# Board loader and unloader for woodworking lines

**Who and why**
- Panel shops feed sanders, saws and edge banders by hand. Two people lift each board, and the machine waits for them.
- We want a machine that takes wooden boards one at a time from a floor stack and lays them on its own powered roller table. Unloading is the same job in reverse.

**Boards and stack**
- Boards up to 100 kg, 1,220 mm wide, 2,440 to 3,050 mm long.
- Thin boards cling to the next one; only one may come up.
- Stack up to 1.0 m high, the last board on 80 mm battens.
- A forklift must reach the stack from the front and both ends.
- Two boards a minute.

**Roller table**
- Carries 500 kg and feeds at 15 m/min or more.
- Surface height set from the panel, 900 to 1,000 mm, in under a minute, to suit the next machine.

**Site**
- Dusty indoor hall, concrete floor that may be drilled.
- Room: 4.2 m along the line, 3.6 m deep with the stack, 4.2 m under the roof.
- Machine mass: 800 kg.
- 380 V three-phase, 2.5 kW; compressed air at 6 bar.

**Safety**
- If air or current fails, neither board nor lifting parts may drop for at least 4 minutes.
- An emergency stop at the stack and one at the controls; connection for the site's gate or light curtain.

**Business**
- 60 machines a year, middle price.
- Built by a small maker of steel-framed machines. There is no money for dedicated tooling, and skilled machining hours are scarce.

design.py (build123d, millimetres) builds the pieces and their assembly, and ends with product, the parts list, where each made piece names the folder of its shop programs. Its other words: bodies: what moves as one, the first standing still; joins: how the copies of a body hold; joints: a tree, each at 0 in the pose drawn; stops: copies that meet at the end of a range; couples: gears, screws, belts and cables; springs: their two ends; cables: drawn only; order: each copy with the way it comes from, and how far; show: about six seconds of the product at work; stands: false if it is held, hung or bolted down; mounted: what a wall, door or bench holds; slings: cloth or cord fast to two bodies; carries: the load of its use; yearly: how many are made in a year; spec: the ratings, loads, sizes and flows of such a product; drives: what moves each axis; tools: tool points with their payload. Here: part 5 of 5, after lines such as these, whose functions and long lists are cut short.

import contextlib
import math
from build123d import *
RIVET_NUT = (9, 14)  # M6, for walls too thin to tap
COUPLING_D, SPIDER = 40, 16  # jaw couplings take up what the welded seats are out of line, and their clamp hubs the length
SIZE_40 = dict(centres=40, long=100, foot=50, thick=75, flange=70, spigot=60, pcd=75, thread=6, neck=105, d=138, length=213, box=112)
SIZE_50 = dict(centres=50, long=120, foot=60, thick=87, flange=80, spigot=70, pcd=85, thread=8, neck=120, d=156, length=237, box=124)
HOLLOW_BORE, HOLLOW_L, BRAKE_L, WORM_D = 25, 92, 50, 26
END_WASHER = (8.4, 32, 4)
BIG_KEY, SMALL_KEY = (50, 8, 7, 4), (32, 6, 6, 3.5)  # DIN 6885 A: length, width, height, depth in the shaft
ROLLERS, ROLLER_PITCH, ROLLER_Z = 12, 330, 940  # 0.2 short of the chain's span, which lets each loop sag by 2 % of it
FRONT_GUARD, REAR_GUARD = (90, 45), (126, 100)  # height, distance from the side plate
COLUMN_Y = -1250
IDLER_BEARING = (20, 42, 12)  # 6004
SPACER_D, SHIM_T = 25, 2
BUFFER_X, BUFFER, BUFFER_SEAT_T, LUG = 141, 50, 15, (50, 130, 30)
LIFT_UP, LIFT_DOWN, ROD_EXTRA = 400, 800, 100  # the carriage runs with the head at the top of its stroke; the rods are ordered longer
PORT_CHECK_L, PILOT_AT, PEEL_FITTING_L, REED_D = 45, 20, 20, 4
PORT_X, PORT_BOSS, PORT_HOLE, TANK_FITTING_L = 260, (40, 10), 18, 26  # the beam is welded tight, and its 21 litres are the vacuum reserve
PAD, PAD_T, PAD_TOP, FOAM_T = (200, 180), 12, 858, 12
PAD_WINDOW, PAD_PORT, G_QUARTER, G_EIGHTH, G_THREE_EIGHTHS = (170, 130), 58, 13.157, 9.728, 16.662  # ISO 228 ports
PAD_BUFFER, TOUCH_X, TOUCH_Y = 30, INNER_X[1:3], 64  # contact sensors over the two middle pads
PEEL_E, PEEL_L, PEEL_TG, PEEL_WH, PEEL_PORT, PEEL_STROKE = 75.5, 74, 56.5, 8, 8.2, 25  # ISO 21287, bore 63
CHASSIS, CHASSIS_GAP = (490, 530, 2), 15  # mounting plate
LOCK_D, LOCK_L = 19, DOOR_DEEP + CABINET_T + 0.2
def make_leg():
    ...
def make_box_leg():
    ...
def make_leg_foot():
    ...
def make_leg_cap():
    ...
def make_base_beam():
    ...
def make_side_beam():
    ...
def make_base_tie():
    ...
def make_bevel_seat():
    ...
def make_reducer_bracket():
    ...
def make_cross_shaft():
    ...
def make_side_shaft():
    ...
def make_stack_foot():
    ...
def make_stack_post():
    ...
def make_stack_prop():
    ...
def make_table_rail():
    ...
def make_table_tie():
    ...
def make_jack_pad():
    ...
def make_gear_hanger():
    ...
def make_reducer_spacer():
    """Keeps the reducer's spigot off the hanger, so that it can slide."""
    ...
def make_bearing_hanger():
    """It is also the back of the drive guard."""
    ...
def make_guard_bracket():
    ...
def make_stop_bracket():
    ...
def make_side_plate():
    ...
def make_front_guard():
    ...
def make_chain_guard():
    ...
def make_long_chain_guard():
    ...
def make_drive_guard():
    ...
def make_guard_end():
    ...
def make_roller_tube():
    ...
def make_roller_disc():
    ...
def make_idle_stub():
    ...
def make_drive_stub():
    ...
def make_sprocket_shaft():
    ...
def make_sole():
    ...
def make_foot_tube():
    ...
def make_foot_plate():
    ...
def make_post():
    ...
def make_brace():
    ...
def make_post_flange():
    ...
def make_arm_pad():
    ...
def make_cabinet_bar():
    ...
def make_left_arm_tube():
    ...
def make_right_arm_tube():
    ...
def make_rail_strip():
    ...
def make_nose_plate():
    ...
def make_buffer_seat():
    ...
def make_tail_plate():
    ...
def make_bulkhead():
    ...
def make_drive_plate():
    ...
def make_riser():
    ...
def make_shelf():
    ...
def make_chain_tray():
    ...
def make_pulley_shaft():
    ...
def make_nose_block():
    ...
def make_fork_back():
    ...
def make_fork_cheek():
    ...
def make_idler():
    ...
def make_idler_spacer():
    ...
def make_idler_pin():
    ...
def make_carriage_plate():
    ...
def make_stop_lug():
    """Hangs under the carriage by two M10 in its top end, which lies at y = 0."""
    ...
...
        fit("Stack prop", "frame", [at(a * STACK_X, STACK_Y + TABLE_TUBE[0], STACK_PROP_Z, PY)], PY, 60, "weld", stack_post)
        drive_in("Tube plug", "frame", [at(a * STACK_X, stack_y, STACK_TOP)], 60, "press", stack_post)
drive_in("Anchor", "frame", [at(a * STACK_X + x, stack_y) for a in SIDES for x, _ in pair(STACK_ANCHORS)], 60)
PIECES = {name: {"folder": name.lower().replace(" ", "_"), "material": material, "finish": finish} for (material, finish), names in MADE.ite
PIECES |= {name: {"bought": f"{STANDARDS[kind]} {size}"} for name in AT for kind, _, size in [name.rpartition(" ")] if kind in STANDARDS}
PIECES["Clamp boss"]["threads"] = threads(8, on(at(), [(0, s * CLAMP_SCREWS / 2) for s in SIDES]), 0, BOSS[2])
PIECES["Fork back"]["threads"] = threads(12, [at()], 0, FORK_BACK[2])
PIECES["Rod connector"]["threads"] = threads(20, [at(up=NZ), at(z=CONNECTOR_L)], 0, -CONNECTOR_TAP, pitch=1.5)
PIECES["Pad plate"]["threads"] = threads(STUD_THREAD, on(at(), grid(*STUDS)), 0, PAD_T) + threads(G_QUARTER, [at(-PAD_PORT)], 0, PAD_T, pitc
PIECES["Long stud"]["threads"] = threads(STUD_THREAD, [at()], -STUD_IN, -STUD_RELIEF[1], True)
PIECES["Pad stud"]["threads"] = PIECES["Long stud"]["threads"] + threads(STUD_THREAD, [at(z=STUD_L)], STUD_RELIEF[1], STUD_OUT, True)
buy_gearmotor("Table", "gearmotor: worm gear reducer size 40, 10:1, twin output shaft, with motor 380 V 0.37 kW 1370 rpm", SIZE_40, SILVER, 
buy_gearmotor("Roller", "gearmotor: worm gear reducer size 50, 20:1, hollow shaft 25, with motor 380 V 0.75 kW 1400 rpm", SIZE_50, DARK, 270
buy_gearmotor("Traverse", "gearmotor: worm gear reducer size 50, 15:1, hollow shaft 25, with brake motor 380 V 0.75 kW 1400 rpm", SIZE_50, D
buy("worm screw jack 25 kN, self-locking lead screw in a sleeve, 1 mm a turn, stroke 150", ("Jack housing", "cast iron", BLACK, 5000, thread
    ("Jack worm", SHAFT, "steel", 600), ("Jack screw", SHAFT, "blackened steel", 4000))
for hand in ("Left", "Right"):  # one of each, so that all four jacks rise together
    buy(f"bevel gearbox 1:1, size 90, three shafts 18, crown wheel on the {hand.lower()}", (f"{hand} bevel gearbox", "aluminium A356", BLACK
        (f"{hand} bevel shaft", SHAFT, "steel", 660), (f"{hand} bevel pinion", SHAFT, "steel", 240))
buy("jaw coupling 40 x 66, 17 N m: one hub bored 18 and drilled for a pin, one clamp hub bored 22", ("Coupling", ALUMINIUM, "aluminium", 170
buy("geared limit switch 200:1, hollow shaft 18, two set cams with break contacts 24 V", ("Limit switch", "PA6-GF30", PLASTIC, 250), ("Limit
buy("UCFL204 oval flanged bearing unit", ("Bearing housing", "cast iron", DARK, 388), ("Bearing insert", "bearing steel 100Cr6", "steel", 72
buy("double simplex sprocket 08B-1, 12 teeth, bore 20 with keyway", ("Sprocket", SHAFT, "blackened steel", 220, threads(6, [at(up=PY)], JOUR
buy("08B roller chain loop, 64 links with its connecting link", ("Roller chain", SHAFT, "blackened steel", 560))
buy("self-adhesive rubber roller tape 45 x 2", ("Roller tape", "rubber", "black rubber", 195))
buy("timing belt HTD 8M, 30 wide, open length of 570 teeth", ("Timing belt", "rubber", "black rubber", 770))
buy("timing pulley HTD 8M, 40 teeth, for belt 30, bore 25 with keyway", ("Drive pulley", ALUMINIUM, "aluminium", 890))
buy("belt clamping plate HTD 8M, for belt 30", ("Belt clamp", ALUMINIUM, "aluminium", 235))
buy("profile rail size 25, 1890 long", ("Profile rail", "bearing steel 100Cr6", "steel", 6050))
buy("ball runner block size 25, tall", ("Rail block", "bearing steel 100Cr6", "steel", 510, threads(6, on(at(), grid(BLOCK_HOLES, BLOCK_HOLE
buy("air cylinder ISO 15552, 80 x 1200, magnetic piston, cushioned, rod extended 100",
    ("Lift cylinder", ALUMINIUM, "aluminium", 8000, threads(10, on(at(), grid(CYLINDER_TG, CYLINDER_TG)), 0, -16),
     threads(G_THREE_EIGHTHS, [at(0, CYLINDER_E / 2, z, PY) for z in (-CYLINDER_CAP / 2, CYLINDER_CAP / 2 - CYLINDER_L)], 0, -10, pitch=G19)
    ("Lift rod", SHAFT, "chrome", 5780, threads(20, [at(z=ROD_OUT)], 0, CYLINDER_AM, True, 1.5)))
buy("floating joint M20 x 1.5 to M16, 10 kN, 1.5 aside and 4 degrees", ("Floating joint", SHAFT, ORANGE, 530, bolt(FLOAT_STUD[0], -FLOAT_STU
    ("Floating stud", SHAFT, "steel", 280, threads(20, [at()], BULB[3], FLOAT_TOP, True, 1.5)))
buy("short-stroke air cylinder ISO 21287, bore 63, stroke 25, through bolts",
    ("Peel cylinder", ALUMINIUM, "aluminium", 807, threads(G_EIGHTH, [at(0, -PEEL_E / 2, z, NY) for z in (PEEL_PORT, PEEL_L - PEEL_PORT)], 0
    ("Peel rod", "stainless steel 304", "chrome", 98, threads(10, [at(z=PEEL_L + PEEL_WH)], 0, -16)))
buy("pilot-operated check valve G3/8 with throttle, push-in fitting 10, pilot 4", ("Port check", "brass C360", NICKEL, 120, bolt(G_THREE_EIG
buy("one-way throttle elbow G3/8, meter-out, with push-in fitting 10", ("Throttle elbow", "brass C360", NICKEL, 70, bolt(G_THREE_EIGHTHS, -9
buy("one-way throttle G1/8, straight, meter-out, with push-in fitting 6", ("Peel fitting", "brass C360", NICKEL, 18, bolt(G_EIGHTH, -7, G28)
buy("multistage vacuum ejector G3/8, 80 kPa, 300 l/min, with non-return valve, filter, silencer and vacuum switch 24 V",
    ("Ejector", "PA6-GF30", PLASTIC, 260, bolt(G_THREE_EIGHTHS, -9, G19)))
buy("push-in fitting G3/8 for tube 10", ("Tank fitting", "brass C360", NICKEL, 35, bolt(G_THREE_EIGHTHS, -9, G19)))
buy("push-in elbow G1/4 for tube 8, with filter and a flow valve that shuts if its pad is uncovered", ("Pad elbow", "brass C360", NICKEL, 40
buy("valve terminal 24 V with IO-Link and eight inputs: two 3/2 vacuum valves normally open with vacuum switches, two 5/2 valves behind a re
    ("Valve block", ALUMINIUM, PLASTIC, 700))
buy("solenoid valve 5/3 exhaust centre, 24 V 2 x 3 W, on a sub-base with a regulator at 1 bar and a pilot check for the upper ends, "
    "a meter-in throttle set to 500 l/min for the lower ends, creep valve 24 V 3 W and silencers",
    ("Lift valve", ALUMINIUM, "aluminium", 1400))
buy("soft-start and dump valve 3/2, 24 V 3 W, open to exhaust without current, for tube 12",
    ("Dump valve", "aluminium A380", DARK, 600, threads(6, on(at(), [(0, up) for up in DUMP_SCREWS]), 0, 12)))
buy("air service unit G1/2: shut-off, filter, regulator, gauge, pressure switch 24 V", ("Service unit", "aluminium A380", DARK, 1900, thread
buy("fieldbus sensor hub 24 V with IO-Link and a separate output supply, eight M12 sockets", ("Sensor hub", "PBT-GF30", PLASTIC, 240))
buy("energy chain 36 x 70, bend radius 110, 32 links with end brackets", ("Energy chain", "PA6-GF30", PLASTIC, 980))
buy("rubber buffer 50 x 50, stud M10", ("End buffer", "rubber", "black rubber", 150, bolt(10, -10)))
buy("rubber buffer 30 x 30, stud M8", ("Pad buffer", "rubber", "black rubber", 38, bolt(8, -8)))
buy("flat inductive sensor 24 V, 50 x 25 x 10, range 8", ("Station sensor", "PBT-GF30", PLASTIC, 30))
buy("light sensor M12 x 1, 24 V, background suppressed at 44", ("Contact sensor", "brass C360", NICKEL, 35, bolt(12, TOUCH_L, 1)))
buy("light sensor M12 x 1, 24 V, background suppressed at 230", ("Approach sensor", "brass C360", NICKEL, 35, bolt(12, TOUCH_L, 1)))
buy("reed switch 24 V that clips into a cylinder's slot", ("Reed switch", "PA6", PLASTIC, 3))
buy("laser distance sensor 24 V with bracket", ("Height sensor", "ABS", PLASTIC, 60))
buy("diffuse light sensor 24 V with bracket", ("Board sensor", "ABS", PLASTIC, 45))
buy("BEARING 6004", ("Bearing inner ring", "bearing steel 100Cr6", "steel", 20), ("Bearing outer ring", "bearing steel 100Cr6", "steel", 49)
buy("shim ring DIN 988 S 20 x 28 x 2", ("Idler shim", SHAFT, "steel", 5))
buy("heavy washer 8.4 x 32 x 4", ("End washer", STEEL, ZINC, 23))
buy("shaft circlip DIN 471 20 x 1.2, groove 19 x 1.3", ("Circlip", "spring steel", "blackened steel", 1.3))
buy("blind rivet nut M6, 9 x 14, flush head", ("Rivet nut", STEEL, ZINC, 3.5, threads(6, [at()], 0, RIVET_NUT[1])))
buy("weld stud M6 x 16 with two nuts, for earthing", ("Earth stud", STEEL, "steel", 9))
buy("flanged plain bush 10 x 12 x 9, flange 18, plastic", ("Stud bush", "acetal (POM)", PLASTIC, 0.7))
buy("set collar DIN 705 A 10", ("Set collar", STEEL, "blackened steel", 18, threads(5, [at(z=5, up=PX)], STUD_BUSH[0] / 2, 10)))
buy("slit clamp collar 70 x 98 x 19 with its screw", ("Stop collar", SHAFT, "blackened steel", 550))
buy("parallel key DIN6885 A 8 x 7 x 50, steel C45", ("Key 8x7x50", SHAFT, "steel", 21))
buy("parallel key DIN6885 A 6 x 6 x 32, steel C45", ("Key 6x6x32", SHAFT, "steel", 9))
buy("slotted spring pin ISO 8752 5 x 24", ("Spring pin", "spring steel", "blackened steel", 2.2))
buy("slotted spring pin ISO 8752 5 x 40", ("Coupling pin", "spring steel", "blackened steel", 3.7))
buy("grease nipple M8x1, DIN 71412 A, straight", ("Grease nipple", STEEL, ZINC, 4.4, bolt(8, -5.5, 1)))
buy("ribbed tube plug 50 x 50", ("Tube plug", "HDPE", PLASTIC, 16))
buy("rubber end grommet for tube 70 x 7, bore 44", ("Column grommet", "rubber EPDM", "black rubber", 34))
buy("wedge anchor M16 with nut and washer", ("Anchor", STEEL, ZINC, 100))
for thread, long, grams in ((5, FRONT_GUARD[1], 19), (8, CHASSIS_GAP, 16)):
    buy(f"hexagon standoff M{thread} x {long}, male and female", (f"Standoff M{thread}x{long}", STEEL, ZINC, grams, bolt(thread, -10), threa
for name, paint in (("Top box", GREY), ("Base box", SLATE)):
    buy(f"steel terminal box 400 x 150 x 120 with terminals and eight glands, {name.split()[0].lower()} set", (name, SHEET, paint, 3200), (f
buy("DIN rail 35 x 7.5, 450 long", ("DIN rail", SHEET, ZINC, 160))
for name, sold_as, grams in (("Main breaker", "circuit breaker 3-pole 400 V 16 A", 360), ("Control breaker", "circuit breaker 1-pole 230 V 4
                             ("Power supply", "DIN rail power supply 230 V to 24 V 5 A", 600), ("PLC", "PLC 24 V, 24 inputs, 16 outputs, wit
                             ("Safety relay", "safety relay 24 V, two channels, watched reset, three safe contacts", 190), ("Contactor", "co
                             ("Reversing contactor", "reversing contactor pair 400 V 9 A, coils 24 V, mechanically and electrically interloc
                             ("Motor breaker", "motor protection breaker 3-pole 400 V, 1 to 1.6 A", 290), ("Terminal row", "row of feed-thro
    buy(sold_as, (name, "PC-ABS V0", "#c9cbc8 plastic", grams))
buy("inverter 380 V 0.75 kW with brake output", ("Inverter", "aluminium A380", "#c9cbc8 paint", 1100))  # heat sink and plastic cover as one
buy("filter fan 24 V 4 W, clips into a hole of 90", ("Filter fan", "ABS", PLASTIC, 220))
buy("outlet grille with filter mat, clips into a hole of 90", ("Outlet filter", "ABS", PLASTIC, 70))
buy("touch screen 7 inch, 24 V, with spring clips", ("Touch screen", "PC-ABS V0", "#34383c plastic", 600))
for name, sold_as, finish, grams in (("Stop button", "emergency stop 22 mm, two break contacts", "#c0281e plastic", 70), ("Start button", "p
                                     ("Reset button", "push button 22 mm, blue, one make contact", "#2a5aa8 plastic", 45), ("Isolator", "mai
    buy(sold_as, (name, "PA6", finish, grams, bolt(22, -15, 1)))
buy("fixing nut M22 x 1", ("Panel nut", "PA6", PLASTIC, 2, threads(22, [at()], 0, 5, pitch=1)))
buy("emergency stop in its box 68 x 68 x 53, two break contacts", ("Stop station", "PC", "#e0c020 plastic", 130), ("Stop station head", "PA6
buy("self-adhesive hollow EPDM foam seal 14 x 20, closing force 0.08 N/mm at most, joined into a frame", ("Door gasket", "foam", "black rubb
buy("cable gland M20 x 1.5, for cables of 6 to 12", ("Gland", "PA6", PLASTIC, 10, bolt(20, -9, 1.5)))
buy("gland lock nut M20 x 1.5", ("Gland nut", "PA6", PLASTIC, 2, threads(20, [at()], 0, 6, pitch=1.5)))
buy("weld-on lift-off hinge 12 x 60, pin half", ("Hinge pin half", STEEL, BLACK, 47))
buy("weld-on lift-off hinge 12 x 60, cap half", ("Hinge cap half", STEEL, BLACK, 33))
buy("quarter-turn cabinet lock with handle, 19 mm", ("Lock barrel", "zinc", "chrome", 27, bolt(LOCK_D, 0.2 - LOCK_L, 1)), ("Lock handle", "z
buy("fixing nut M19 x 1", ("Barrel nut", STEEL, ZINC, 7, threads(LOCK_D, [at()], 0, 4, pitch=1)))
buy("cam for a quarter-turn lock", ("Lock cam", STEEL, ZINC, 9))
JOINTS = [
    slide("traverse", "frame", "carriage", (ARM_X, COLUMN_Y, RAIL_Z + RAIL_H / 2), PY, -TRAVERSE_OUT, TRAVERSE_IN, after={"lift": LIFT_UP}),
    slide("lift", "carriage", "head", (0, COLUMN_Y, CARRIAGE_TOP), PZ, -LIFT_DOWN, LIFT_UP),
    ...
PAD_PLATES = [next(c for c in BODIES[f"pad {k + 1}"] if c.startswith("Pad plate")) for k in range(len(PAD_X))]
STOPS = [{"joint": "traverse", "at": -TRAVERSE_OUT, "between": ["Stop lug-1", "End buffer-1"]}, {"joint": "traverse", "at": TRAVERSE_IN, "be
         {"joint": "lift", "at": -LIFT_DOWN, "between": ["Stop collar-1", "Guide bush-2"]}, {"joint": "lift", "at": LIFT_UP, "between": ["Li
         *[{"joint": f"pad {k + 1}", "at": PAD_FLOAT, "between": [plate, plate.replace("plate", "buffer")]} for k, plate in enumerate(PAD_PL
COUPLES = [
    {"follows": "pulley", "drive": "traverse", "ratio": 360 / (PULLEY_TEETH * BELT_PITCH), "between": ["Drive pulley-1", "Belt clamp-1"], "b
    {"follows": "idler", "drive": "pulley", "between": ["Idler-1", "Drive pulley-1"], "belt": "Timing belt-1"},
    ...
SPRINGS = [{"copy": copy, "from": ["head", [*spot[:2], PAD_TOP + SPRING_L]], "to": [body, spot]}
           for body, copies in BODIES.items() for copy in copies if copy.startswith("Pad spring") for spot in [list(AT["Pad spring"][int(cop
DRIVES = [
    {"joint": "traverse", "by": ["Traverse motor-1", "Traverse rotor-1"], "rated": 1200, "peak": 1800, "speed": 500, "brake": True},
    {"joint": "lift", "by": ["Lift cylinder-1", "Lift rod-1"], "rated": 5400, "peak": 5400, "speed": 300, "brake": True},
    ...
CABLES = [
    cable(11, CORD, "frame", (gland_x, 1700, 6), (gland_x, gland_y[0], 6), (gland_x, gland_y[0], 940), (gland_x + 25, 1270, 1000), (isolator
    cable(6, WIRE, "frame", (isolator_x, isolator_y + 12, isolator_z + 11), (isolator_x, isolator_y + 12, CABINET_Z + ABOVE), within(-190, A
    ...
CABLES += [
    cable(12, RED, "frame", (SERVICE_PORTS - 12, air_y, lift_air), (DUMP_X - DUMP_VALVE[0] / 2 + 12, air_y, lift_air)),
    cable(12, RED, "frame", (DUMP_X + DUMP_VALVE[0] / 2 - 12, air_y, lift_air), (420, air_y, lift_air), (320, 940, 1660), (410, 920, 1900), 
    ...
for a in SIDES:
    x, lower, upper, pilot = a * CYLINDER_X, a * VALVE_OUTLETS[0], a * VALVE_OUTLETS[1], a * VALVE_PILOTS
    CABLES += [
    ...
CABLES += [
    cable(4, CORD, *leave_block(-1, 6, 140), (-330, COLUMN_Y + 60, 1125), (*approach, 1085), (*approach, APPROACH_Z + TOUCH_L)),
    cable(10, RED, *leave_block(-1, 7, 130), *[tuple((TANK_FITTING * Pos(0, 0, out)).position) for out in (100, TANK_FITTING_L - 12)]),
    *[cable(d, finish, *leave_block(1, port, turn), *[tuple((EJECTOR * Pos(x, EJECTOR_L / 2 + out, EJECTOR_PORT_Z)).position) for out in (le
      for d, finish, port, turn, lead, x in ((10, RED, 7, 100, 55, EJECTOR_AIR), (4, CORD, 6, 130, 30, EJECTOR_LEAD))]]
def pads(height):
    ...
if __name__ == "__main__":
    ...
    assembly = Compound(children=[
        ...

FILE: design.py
        *[spot * piece for piece in [make_base_beam()] for spot in AT["Base beam"]],  # Base beam
        *[spot * piece for piece in [make_leg()] for spot in AT["Leg"]],  # Leg
        *[spot * piece for piece in [make_leg_foot()] for spot in AT["Leg foot"]],  # Leg foot
        *[spot * piece for piece in [make_leg_cap()] for spot in AT["Leg cap"]],  # Leg cap
        *[spot * piece for piece in [make_side_beam()] for spot in AT["Side beam"]],  # Side beam
        *[spot * piece for piece in [make_base_tie()] for spot in AT["Base tie"]],  # Base tie
        *[spot * piece for piece in [make_bevel_seat()] for spot in AT["Bevel seat"]],  # Bevel seat
        *[spot * piece for piece in [make_box_leg()] for spot in AT["Box leg"]],  # Box leg
        *[spot * piece for piece in [make_reducer_bracket()] for spot in AT["Reducer bracket"]],  # Reducer bracket
        *[spot * piece for piece in [make_ring(6, *RIVET_NUT)] for spot in AT["Rivet nut"]],  # Rivet nut
        *[spot * piece for piece in [make_anchor()] for spot in AT["Anchor"]],  # Anchor
        *[spot * piece for piece in [make_gearbox(SIZE_40)] for spot in AT["Table reducer"]],  # Table reducer
        *[spot * piece for piece in [make_motor(SIZE_40)] for spot in AT["Table motor"]],  # Table motor
        *[spot * piece for piece in [make_rotor(SIZE_40)] for spot in AT["Table rotor"]],  # Table rotor
        *[spot * piece for piece in [make_table_wheel()] for spot in AT["Table worm wheel"]],  # Table worm wheel
        *[spot * piece for piece in [make_fastener("Cap screw M6x16")] for spot in AT["Cap screw M6x16"]],  # Cap screw M6x16
        *[spot * piece for piece in [make_cross_shaft()] for spot in AT["Cross shaft"]],  # Cross shaft
        *[spot * piece for piece in [make_coupling()] for spot in AT["Coupling"]],  # Coupling
        *[spot * piece for piece in [make_bevel_pinion()] for spot in AT["Left bevel pinion"]],  # Left bevel pinion
        *[spot * piece for piece in [make_bevel_pinion()] for spot in AT["Right bevel pinion"]],  # Right bevel pinion
        *[spot * piece for piece in [make_through_shaft(-1)] for spot in AT["Left bevel shaft"]],  # Left bevel shaft
        *[spot * piece for piece in [make_through_shaft(1)] for spot in AT["Right bevel shaft"]],  # Right bevel shaft
        *[spot * piece for piece in [make_bevel_housing()] for spot in AT["Left bevel gearbox"]],  # Left bevel gearbox
        *[spot * piece for piece in [make_bevel_housing()] for spot in AT["Right bevel gearbox"]],  # Right bevel gearbox
        *[spot * piece for piece in [make_fastener("Cap screw M8x20")] for spot in AT["Cap screw M8x20"]],  # Cap screw M8x20
        *[spot * piece for piece in [make_spring_pin(COUPLING_D)] for spot in AT["Coupling pin"]],  # Coupling pin
        *[spot * piece for piece in [make_side_shaft()] for spot in AT["Side shaft"]],  # Side shaft
        *[spot * piece for piece in [make_through_shaft()] for spot in AT["Jack worm"]],  # Jack worm
        *[spot * piece for piece in [make_jack_housing()] for spot in AT["Jack housing"]],  # Jack housing
        *[spot * piece for piece in [make_jack_screw()] for spot in AT["Jack screw"]],  # Jack screw
        *[spot * piece for piece in [make_fastener("Hex bolt M10x25")] for spot in AT["Hex bolt M10x25"]],  # Hex bolt M10x25
        *[spot * piece for piece in [make_limit_switch()] for spot in AT["Limit switch"]],  # Limit switch
        *[spot * piece for piece in [make_limit_rotor()] for spot in AT["Limit rotor"]],  # Limit rotor
        *[spot * piece for piece in [make_fastener("Cap screw M5x80")] for spot in AT["Cap screw M5x80"]],  # Cap screw M5x80
        *[spot * piece for piece in [make_spring_pin(24)] for spot in AT["Spring pin"]],  # Spring pin
        *[spot * piece for piece in [make_light_sensor()] for spot in AT["Height sensor"]],  # Height sensor
        *[spot * piece for piece in [make_table_rail()] for spot in AT["Table rail"]],  # Table rail
        *[spot * piece for piece in [make_table_tie()] for spot in AT["Table tie"]],  # Table tie
        *[spot * piece for piece in [make_jack_pad()] for spot in AT["Jack pad"]],  # Jack pad
        *[spot * piece for piece in [make_tube_plug()] for spot in AT["Tube plug"]],  # Tube plug
        *[spot * piece for piece in [make_gear_hanger()] for spot in AT["Gear hanger"]],  # Gear hanger
        *[spot * piece for piece in [make_bearing_hanger()] for spot in AT["Bearing hanger"]],  # Bearing hanger
        *[spot * piece for piece in [make_guard_bracket()] for spot in AT["Guard bracket"]],  # Guard bracket
        *[spot * piece for piece in [make_stop_bracket()] for spot in AT["Stop bracket"]],  # Stop bracket
        *[spot * piece for piece in [make_side_plate()] for spot in AT["Side plate"]],  # Side plate
        *[spot * piece for piece in [make_light_sensor()] for spot in AT["Board sensor"]],  # Board sensor
        *[spot * piece for piece in [make_stop_station()] for spot in AT["Stop station"]],  # Stop station
        *[spot * piece for piece in [make_mushroom()] for spot in AT["Stop station head"]],  # Stop station head
        *[spot * piece for piece in [make_roller_tube()] for spot in AT["Roller tube"]],  # Roller tube
        *[spot * piece for piece in [make_idle_stub()] for spot in AT["Idle stub"]],  # Idle stub
        *[spot * piece for piece in [make_roller_disc()] for spot in AT["Roller disc"]],  # Roller disc
        *[spot * piece for piece in [make_drive_stub()] for spot in AT["Drive stub"]],  # Drive stub
        *[spot * piece for piece in [make_roller_tape()] for spot in AT["Roller tape"]],  # Roller tape
        *[spot * piece for piece in [make_bearing_unit()] for spot in AT["Bearing housing"]],  # Bearing housing
        *[spot * piece for piece in [make_bearing_insert()] for spot in AT["Bearing insert"]],  # Bearing insert
        *[spot * piece for piece in [make_fastener("Set screw M6x5")] for spot in AT["Set screw M6x5"]],  # Set screw M6x5
        *[spot * piece for piece in [make_fastener("Nut M10")] for spot in AT["Nut M10"]],  # Nut M10
        *[spot * piece for piece in [make_key(SMALL_KEY)] for spot in AT["Key 6x6x32"]],  # Key 6x6x32
        *[spot * piece for piece in [make_sprocket()] for spot in AT["Sprocket"]],  # Sprocket
        *[spot * piece for piece in [make_fastener("Set screw M6x6")] for spot in AT["Set screw M6x6"]],  # Set screw M6x6
        *[spot * piece for piece in [make_reducer_spacer()] for spot in AT["Reducer spacer"]],  # Reducer spacer
        *[spot * piece for piece in [make_gearbox(SIZE_50)] for spot in AT["Roller reducer"]],  # Roller reducer
        *[spot * piece for piece in [make_motor(SIZE_50)] for spot in AT["Roller motor"]],  # Roller motor
        *[spot * piece for piece in [make_rotor(SIZE_50)] for spot in AT["Roller rotor"]],  # Roller rotor
        *[spot * piece for piece in [make_hollow_wheel()] for spot in AT["Roller worm wheel"]],  # Roller worm wheel
        *[spot * piece for piece in [make_sprocket_shaft()] for spot in AT["Sprocket shaft"]],  # Sprocket shaft
        *[spot * piece for piece in [make_key(BIG_KEY)] for spot in AT["Key 8x7x50"]],  # Key 8x7x50
        *[spot * piece for piece in [make_fastener("Hex bolt M10x30")] for spot in AT["Hex bolt M10x30"]],  # Hex bolt M10x30
        *[spot * piece for piece in [make_fastener("Washer M10")] for spot in AT["Washer M10"]],  # Washer M10
        *[spot * piece for piece in [make_roller_chain()] for spot in AT["Roller chain"]],  # Roller chain
        *[spot * piece for piece in [make_standoff(5, FRONT_GUARD[1])] for spot in AT["Standoff M5x45"]],  # Standoff M5x45
        *[spot * piece for piece in [make_fastener("Nut M5")] for spot in AT["Nut M5"]],  # Nut M5
        *[spot * piece for piece in [make_front_guard()] for spot in AT["Front guard"]],  # Front guard
        *[spot * piece for piece in [make_fastener("Button screw M5x10")] for spot in AT["Button screw M5x10"]],  # Button screw M5x10
        *[spot * piece for piece in [make_chain_guard()] for spot in AT["Chain guard"]],  # Chain guard
        *[spot * piece for piece in [make_long_chain_guard()] for spot in AT["Long chain guard"]],  # Long chain guard
        *[spot * piece for piece in [make_drive_guard()] for spot in AT["Drive guard"]],  # Drive guard
        *[spot * piece for piece in [make_guard_end()] for spot in AT["Guard end"]],  # Guard end
        *[spot * piece for piece in [make_fastener("Button screw M6x12")] for spot in AT["Button screw M6x12"]],  # Button screw M6x12
        *[spot * piece for piece in [make_sole()] for spot in AT["Sole"]],  # Sole
        *[spot * piece for piece in [make_foot_tube()] for spot in AT["Foot tube"]],  # Foot tube
        *[spot * piece for piece in [make_post()] for spot in AT["Post"]],  # Post
        *[spot * piece for piece in [make_brace()] for spot in AT["Brace"]],  # Brace
        *[spot * piece for piece in [make_post_flange()] for spot in AT["Post flange"]],  # Post flange
        *[spot * piece for piece in [make_foot_plate()] for spot in AT["Foot plate"]],  # Foot plate
        *[spot * piece for piece in [make_cabinet_bar()] for spot in AT["Cabinet bar"]],  # Cabinet bar
        *[spot * piece for piece in [make_nose_plate()] for spot in AT["Nose plate"]],  # Nose plate
        *[spot * piece for piece in [make_buffer_seat()] for spot in AT["Buffer seat"]],  # Buffer seat
        *[spot * piece for piece in [make_left_arm_tube()] for spot in AT["Left arm tube"]],  # Left arm tube
        *[spot * piece for piece in [make_right_arm_tube()] for spot in AT["Right arm tube"]],  # Right arm tube
        *[spot * piece for piece in [make_bulkhead()] for spot in AT["Bulkhead"]],  # Bulkhead
        *[spot * piece for piece in [make_tail_plate()] for spot in AT["Tail plate"]],  # Tail plate
        *[spot * piece for piece in [make_drive_plate()] for spot in AT["Drive plate"]],  # Drive plate
        *[spot * piece for piece in [make_arm_pad()] for spot in AT["Arm pad"]],  # Arm pad
        *[spot * piece for piece in [make_rail_strip()] for spot in AT["Rail strip"]],  # Rail strip
        *[spot * piece for piece in [make_riser()] for spot in AT["Riser"]],  # Riser
        *[spot * piece for piece in [make_shelf()] for spot in AT["Shelf"]],  # Shelf
        *[spot * piece for piece in [make_fastener("Washer M16")] for spot in AT["Washer M16"]],  # Washer M16
        *[spot * piece for piece in [make_fastener("Hex bolt M16x40")] for spot in AT["Hex bolt M16x40"]],  # Hex bolt M16x40
        *[spot * piece for piece in [make_profile_rail()] for spot in AT["Profile rail"]],  # Profile rail
        *[spot * piece for piece in [make_fastener("Cap screw M6x20")] for spot in AT["Cap screw M6x20"]],  # Cap screw M6x20
        *[spot * piece for piece in [make_rail_block()] for spot in AT["Rail block"]],  # Rail block
        *[spot * piece for piece in [make_buffer(BUFFER, 10)] for spot in AT["End buffer"]],  # End buffer
        *[spot * piece for piece in [make_station_sensor()] for spot in AT["Station sensor"]],  # Station sensor
        *[spot * piece for piece in [make_fastener("Cap screw M4x16")] for spot in AT["Cap screw M4x16"]],  # Cap screw M4x16
        *[spot * piece for piece in [make_gearbox(SIZE_50)] for spot in AT["Traverse reducer"]],  # Traverse reducer
        *[spot * piece for piece in [make_motor(SIZE_50, BRAKE_L)] for spot in AT["Traverse motor"]],  # Traverse motor
        *[spot * piece for piece in [make_rotor(SIZE_50)] for spot in AT["Traverse rotor"]],  # Traverse rotor
        *[spot * piece for piece in [make_hollow_wheel()] for spot in AT["Traverse worm wheel"]],  # Traverse worm wheel
        *[spot * piece for piece in [make_pulley_shaft()] for spot in AT["Pulley shaft"]],  # Pulley shaft
        *[spot * piece for piece in [make_drive_pulley()] for spot in AT["Drive pulley"]],  # Drive pulley
        *[spot * piece for piece in [make_ring(*END_WASHER)] for spot in AT["End washer"]],  # End washer
        *[spot * piece for piece in [make_nose_block()] for spot in AT["Nose block"]],  # Nose block
        *[spot * piece for piece in [make_fork_back()] for spot in AT["Fork back"]],  # Fork back
        *[spot * piece for piece in [make_fork_cheek()] for spot in AT["Fork cheek"]],  # Fork cheek
        *[spot * piece for piece in [make_fastener("Dowel 8x50")] for spot in AT["Dowel 8x50"]],  # Dowel 8x50
        *[spot * piece for piece in [make_fastener("Threaded rod M12x70")] for spot in AT["Threaded rod M12x70"]],  # Threaded rod M12x70
        *[spot * piece for piece in [make_idler()] for spot in AT["Idler"]],  # Idler
        *[spot * piece for piece in [make_idler_spacer()] for spot in AT["Idler spacer"]],  # Idler spacer
        *[spot * piece for piece in [make_ring(27.1, *IDLER_BEARING[1:])] for spot in AT["Bearing outer ring"]],  # Bearing outer ring
        *[spot * piece for piece in [make_ring(IDLER_BEARING[0], 27, IDLER_BEARING[2])] for spot in AT["Bearing inner ring"]],  # Bearing inner ring
        *[spot * piece for piece in [make_ring(IDLER_BEARING[0] + 0.1, 28, SHIM_T)] for spot in AT["Idler shim"]],  # Idler shim
        *[spot * piece for piece in [make_idler_pin()] for spot in AT["Idler pin"]],  # Idler pin
        *[spot * piece for piece in [make_fastener("Set screw M4x12")] for spot in AT["Set screw M4x12"]],  # Set screw M4x12
        *[spot * piece for piece in [make_circlip()] for spot in AT["Circlip"]],  # Circlip
        *[spot * piece for piece in [make_timing_belt()] for spot in AT["Timing belt"]],  # Timing belt
        *[spot * piece for piece in [make_carriage_plate()] for spot in AT["Carriage plate"]],  # Carriage plate
        *[spot * piece for piece in [make_stop_lug()] for spot in AT["Stop lug"]],  # Stop lug
        *[spot * piece for piece in [make_belt_bracket()] for spot in AT["Belt bracket"]],  # Belt bracket
        *[spot * piece for piece in [make_fastener("Cap screw M10x35")] for spot in AT["Cap screw M10x35"]],  # Cap screw M10x35
        *[spot * piece for piece in [make_fastener("Cap screw M8x35")] for spot in AT["Cap screw M8x35"]],  # Cap screw M8x35
        *[spot * piece for piece in [make_belt_clamp()] for spot in AT["Belt clamp"]],  # Belt clamp
        *[spot * piece for piece in [make_fastener("Cap screw M6x25")] for spot in AT["Cap screw M6x25"]],  # Cap screw M6x25
        *[spot * piece for piece in [make_guide_sleeve()] for spot in AT["Guide sleeve"]],  # Guide sleeve
        *[spot * piece for piece in [make_sleeve_flange()] for spot in AT["Sleeve flange"]],  # Sleeve flange
        *[spot * piece for piece in [make_guide_bush()] for spot in AT["Guide bush"]],  # Guide bush
        *[spot * piece for piece in [make_wiper()] for spot in AT["Wiper"]],  # Wiper
        *[spot * piece for piece in [make_grease_nipple()] for spot in AT["Grease nipple"]],  # Grease nipple
        *[spot * piece for piece in [make_guide_key()] for spot in AT["Guide key"]],  # Guide key
        *[spot * piece for piece in [make_fastener("Cap screw M5x16")] for spot in AT["Cap screw M5x16"]],  # Cap screw M5x16
        *[spot * piece for piece in [make_fastener("Cap screw M10x30")] for spot in AT["Cap screw M10x30"]],  # Cap screw M10x30
        *[spot * piece for piece in [make_cylinder_body()] for spot in AT["Lift cylinder"]],  # Lift cylinder
        *[spot * piece for piece in [make_cylinder_rod()] for spot in AT["Lift rod"]],  # Lift rod
        *[spot * piece for piece in [make_cylinder_mount()] for spot in AT["Cylinder mount"]],  # Cylinder mount
        *[spot * piece for piece in [make_port_check()] for spot in AT["Port check"]],  # Port check
        *[spot * piece for piece in [make_throttle_elbow()] for spot in AT["Throttle elbow"]],  # Throttle elbow
        *[spot * piece for piece in [make_reed_switch()] for spot in AT["Reed switch"]],  # Reed switch
        *[spot * piece for piece in [make_lift_valve()] for spot in AT["Lift valve"]],  # Lift valve
        *[spot * piece for piece in [make_fastener("Cap screw M6x40")] for spot in AT["Cap screw M6x40"]],  # Cap screw M6x40
        *[spot * piece for piece in [make_sensor_hub()] for spot in AT["Sensor hub"]],  # Sensor hub
        *[spot * piece for piece in [make_fastener("Cap screw M6x30")] for spot in AT["Cap screw M6x30"]],  # Cap screw M6x30
        *[spot * piece for piece in [make_chain_bracket()] for spot in AT["Chain bracket"]],  # Chain bracket
        *[spot * piece for piece in [make_fastener("Cap screw M8x25")] for spot in AT["Cap screw M8x25"]],  # Cap screw M8x25
        *[spot * piece for piece in [make_chain_tray()] for spot in AT["Chain tray"]],  # Chain tray
        *[spot * piece for piece in [make_fastener("Cap screw M5x8")] for spot in AT["Cap screw M5x8"]],  # Cap screw M5x8
        *[spot * piece for piece in [make_energy_chain()] for spot in AT["Energy chain"]],  # Energy chain
        *[spot * piece for piece in [make_fastener("Nut M6")] for spot in AT["Nut M6"]],  # Nut M6
        *[spot * piece for piece in [make_fastener("Cap screw M6x12")] for spot in AT["Cap screw M6x12"]],  # Cap screw M6x12
        *[spot * piece for piece in [make_column()] for spot in AT["Column"]],  # Column
        *[spot * piece for piece in [make_stop_collar()] for spot in AT["Stop collar"]],  # Stop collar
        *[spot * piece for piece in [make_column_grommet()] for spot in AT["Column grommet"]],  # Column grommet
        *[spot * piece for piece in [make_fastener("Thin nut M20x1.5")] for spot in AT["Thin nut M20x1.5"]],  # Thin nut M20x1.5
        *[spot * piece for piece in [make_rod_connector()] for spot in AT["Rod connector"]],  # Rod connector
        *[spot * piece for piece in [make_floating_joint()] for spot in AT["Floating joint"]],  # Floating joint

        *[spot * piece for piece in [make_floating_stud()] for spot in AT["Floating stud"]],  # Floating stud
        *[spot * piece for piece in [make_socket()] for spot in AT["Socket"]],  # Socket
        *[spot * piece for piece in [make_socket_flange()] for spot in AT["Socket flange"]],  # Socket flange
        *[spot * piece for piece in [make_yoke()] for spot in AT["Yoke"]],  # Yoke
        *[spot * piece for piece in [make_gusset()] for spot in AT["Gusset"]],  # Gusset
        *[spot * piece for piece in [make_fastener("Cap screw M12x100")] for spot in AT["Cap screw M12x100"]],  # Cap screw M12x100
        *[spot * piece for piece in [make_fastener("Lock nut M12")] for spot in AT["Lock nut M12"]],  # Lock nut M12
        *[spot * piece for piece in [make_fastener("Lock nut M16")] for spot in AT["Lock nut M16"]],  # Lock nut M16
        *[spot * piece for piece in [make_beam()] for spot in AT["Beam"]],  # Beam
        *[spot * piece for piece in [make_beam_cap()] for spot in AT["Beam cap"]],  # Beam cap
        *[spot * piece for piece in [make_beam_pad()] for spot in AT["Beam pad"]],  # Beam pad
        *[spot * piece for piece in [make_port_boss()] for spot in AT["Port boss"]],  # Port boss
        *[spot * piece for piece in [make_fitting(G_THREE_EIGHTHS, 9, 19, TANK_FITTING_L, 10)] for spot in AT["Tank fitting"]],  # Tank fitting
        *[spot * piece for piece in [make_ejector()] for spot in AT["Ejector"]],  # Ejector
        *[spot * piece for piece in [make_station_sleeve()] for spot in AT["Station sleeve"]],  # Station sleeve
        *[spot * piece for piece in [make_stud_plate()] for spot in AT["Stud plate"]],  # Stud plate
        *[spot * piece for piece in [make_clamp_boss()] for spot in AT["Clamp boss"]],  # Clamp boss
        *[spot * piece for piece in [make_sensor_tab()] for spot in AT["Sensor tab"]],  # Sensor tab
        *[spot * piece for piece in [make_stud_guide()] for spot in AT["Stud guide"]],  # Stud guide
        *[spot * piece for piece in [make_stud_bush()] for spot in AT["Stud bush"]],  # Stud bush
        *[spot * piece for piece in [make_buffer(PAD_BUFFER, 8)] for spot in AT["Pad buffer"]],  # Pad buffer
        *[spot * piece for piece in [make_fastener("Nut M8")] for spot in AT["Nut M8"]],  # Nut M8
        *[spot * piece for piece in [make_fastener("Hex bolt M8x25")] for spot in AT["Hex bolt M8x25"]],  # Hex bolt M8x25
        *[spot * piece for piece in [make_contact_sensor()] for spot in AT["Contact sensor"]],  # Contact sensor
        *[spot * piece for piece in [make_contact_sensor()] for spot in AT["Approach sensor"]],  # Approach sensor
        *[spot * piece for piece in [make_fastener("Thin nut M12x1")] for spot in AT["Thin nut M12x1"]],  # Thin nut M12x1
        *[spot * piece for piece in [make_pad_plate()] for spot in AT["Pad plate"]],  # Pad plate
        *[spot * piece for piece in [make_pad_foam()] for spot in AT["Pad foam"]],  # Pad foam
        *[spot * piece for piece in [make_pad_elbow()] for spot in AT["Pad elbow"]],  # Pad elbow
        *[spot * piece for piece in [make_pad_stud()] for spot in AT["Pad stud"]],  # Pad stud
        *[spot * piece for piece in [make_pad_spring()] for spot in AT["Pad spring"]],  # Pad spring
        *[spot * piece for piece in [make_fastener("Washer M8")] for spot in AT["Washer M8"]],  # Washer M8
        *[spot * piece for piece in [make_fastener("Lock nut M8")] for spot in AT["Lock nut M8"]],  # Lock nut M8
        *[spot * piece for piece in [make_end_sleeve()] for spot in AT["End sleeve"]],  # End sleeve
        *[spot * piece for piece in [make_end_stud_plate()] for spot in AT["End stud plate"]],  # End stud plate
        *[spot * piece for piece in [make_peel_seat()] for spot in AT["Peel seat"]],  # Peel seat
        *[spot * piece for piece in [make_fastener("Set screw M8x20")] for spot in AT["Set screw M8x20"]],  # Set screw M8x20
        *[spot * piece for piece in [make_fastener("Thin nut M8")] for spot in AT["Thin nut M8"]],  # Thin nut M8
        *[spot * piece for piece in [make_peel_body()] for spot in AT["Peel cylinder"]],  # Peel cylinder
        *[spot * piece for piece in [make_peel_rod()] for spot in AT["Peel rod"]],  # Peel rod
        *[spot * piece for piece in [make_fastener("Cap screw M6x80")] for spot in AT["Cap screw M6x80"]],  # Cap screw M6x80
        *[spot * piece for piece in [make_fitting(G_EIGHTH, 7, 13, PEEL_FITTING_L, 6)] for spot in AT["Peel fitting"]],  # Peel fitting
        *[spot * piece for piece in [make_lifter_plate()] for spot in AT["Lifter plate"]],  # Lifter plate
        *[spot * piece for piece in [make_fastener("Cap screw M10x25")] for spot in AT["Cap screw M10x25"]],  # Cap screw M10x25
        *[spot * piece for piece in [make_long_stud()] for spot in AT["Long stud"]],  # Long stud
        *[spot * piece for piece in [make_set_collar()] for spot in AT["Set collar"]],  # Set collar
        *[spot * piece for piece in [make_fastener("Set screw M5x5")] for spot in AT["Set screw M5x5"]],  # Set screw M5x5
        *[spot * piece for piece in [make_valve_block()] for spot in AT["Valve block"]],  # Valve block
        *[spot * piece for piece in [make_fastener("Cap screw M6x70")] for spot in AT["Cap screw M6x70"]],  # Cap screw M6x70
        *[spot * piece for piece in [make_cabinet_shell()] for spot in AT["Cabinet shell"]],  # Cabinet shell
        *[spot * piece for piece in [make_earth_stud()] for spot in AT["Earth stud"]],  # Earth stud
        *[spot * piece for piece in [make_cabinet_floor()] for spot in AT["Cabinet floor"]],  # Cabinet floor
        *[spot * piece for piece in [make_cabinet_lid()] for spot in AT["Cabinet lid"]],  # Cabinet lid
        *[spot * piece for piece in [make_gland()] for spot in AT["Gland"]],  # Gland
        *[spot * piece for piece in [make_panel_nut(20, 26, 6)] for spot in AT["Gland nut"]],  # Gland nut
        *[spot * piece for piece in [make_standoff(8, CHASSIS_GAP)] for spot in AT["Standoff M8x15"]],  # Standoff M8x15
        *[spot * piece for piece in [make_chassis_plate()] for spot in AT["Chassis plate"]],  # Chassis plate
        *[spot * piece for piece in [make_din_rail()] for spot in AT["DIN rail"]],  # DIN rail
        *[spot * piece for piece in [make_fastener("Cap screw M4x8")] for spot in AT["Cap screw M4x8"]],  # Cap screw M4x8
        *[spot * piece for piece in [make_fastener("Nut M4")] for spot in AT["Nut M4"]],  # Nut M4
        *[spot * piece for piece in [make_fastener("Hex bolt M8x12")] for spot in AT["Hex bolt M8x12"]],  # Hex bolt M8x12
        *[spot * piece for piece in [make_device("Main breaker")] for spot in AT["Main breaker"]],  # Main breaker
        *[spot * piece for piece in [make_device("Control breaker")] for spot in AT["Control breaker"]],  # Control breaker
        *[spot * piece for piece in [make_device("Power supply")] for spot in AT["Power supply"]],  # Power supply
        *[spot * piece for piece in [make_device("PLC")] for spot in AT["PLC"]],  # PLC
        *[spot * piece for piece in [make_device("Safety relay")] for spot in AT["Safety relay"]],  # Safety relay
        *[spot * piece for piece in [make_device("Motor breaker")] for spot in AT["Motor breaker"]],  # Motor breaker
        *[spot * piece for piece in [make_device("Contactor")] for spot in AT["Contactor"]],  # Contactor
        *[spot * piece for piece in [make_device("Reversing contactor")] for spot in AT["Reversing contactor"]],  # Reversing contactor
        *[spot * piece for piece in [make_inverter()] for spot in AT["Inverter"]],  # Inverter
        *[spot * piece for piece in [make_device("Terminal row")] for spot in AT["Terminal row"]],  # Terminal row
        *[spot * piece for piece in [make_filter_fan()] for spot in AT["Filter fan"]],  # Filter fan
        *[spot * piece for piece in [make_louvre(10)] for spot in AT["Outlet filter"]],  # Outlet filter
        *[spot * piece for piece in [make_panel_switch("grip")] for spot in AT["Isolator"]],  # Isolator
        *[spot * piece for piece in [make_panel_nut(22, 28, 5)] for spot in AT["Panel nut"]],  # Panel nut
        *[spot * piece for piece in [make_cabinet_door()] for spot in AT["Cabinet door"]],  # Cabinet door
        *[spot * piece for piece in [make_door_gasket()] for spot in AT["Door gasket"]],  # Door gasket
        *[spot * piece for piece in [make_touch_screen()] for spot in AT["Touch screen"]],  # Touch screen
        *[spot * piece for piece in [make_panel_switch("mushroom")] for spot in AT["Stop button"]],  # Stop button
        *[spot * piece for piece in [make_panel_switch("button")] for spot in AT["Reset button"]],  # Reset button
        *[spot * piece for piece in [make_panel_switch("button")] for spot in AT["Start button"]],  # Start button
        *[spot * piece for piece in [make_lock_barrel()] for spot in AT["Lock barrel"]],  # Lock barrel
        *[spot * piece for piece in [make_lock_handle()] for spot in AT["Lock handle"]],  # Lock handle
        *[spot * piece for piece in [make_panel_nut(LOCK_D, 24, 4)] for spot in AT["Barrel nut"]],  # Barrel nut
        *[spot * piece for piece in [make_lock_cam()] for spot in AT["Lock cam"]],  # Lock cam
        *[spot * piece for piece in [make_fastener("Washer M5")] for spot in AT["Washer M5"]],  # Washer M5
        *[spot * piece for piece in [make_hinge_half(False)] for spot in AT["Hinge pin half"]],  # Hinge pin half
        *[spot * piece for piece in [make_hinge_half(True)] for spot in AT["Hinge cap half"]],  # Hinge cap half
        *[spot * piece for piece in [make_terminal_box()] for spot in AT["Top box"]],  # Top box
        *[spot * piece for piece in [make_box_lid()] for spot in AT["Top box lid"]],  # Top box lid
        *[spot * piece for piece in [make_fastener("Cap screw M6x10")] for spot in AT["Cap screw M6x10"]],  # Cap screw M6x10
        *[spot * piece for piece in [make_terminal_box()] for spot in AT["Base box"]],  # Base box
        *[spot * piece for piece in [make_box_lid()] for spot in AT["Base box lid"]],  # Base box lid
        *[spot * piece for piece in [make_air_panel()] for spot in AT["Air panel"]],  # Air panel
        *[spot * piece for piece in [make_service_unit()] for spot in AT["Service unit"]],  # Service unit
        *[spot * piece for piece in [make_dump_valve()] for spot in AT["Dump valve"]],  # Dump valve
        *[spot * piece for piece in [make_stack_foot()] for spot in AT["Stack foot"]],  # Stack foot
        *[spot * piece for piece in [make_stack_post()] for spot in AT["Stack post"]],  # Stack post
        *[spot * piece for piece in [make_stack_prop()] for spot in AT["Stack prop"]],  # Stack prop
    ])

product = {
    "name": "Cantilever vacuum board loader",
    "yearly": 60,
    "pieces": PIECES,
    "bodies": BODIES,
    "joins": JOINS,
    "joints": JOINTS,
    "stops": STOPS,
    "couples": COUPLES,
    "springs": SPRINGS,
    "slings": [["Energy chain-1", "frame", "carriage"]],  # a band of hinged links that rolls in its tray
    "drives": DRIVES,
    "tools": [{"on": "Beam-1", "at": [0, COLUMN_Y, PAD_TOP - PAD_T - FOAM_T], "payload_kg": 100}],
    "cables": CABLES,
    "order": ORDER,
    "show": [
        {"move": {"lift": -500}, "seconds": 1},  # down to the stack
        {"move": {"lift": -515, **pads(15)}, "seconds": 0.3},  # the pads seat and draw their vacuum
        {"move": {"lift": -500, **pads(0)}, "seconds": 0.3},
        {"move": {"left peel": PEEL_STROKE, "right peel": PEEL_STROKE}, "seconds": 0.3},  # the board's ends peel off the next
        {"move": {"lift": LIFT_UP, "left peel": 0, "right peel": 0}, "seconds": 1.5},
        {"move": {"traverse": -COLUMN_Y, "table": -5}, "seconds": 1.8},  # over the table, which takes its height
        {"move": {"lift": 170}, "seconds": 0.5},
        {"move": {"lift": LIFT_UP}, "seconds": 0.5},
        {"move": {"traverse": 0, "conveyor": 720, "table": 0}, "seconds": 1.8},  # the rollers carry the board off
        {"move": {"lift": 0}, "seconds": 0.8}],
    "carries": [{"on": [f"Roller tube-{k + 1}" for k in range(ROLLERS)], "newtons": 4900}, {"on": PAD_PLATES, "newtons": 980}],
    "stands": False,
    "mounted": [f"{name}-{k + 1}" for name in ("Leg foot", "Sole", "Stack foot", "Anchor") for k in range(len(AT[name]))],
    "spec": {"grams": 800000, "volts": 380, "watts": 2500,
             "flows": [{"of": "air", "bar": 6, "bore": 4, "in": list((EJECTOR * Pos(EJECTOR_AIR, EJECTOR_L / 2 - 3, EJECTOR_PORT_Z)).position),
                        "out": list((EJECTOR * Pos(EJECTOR_AIR, -EJECTOR_L / 2 - 17, EJECTOR_PORT_Z)).position)}]}}
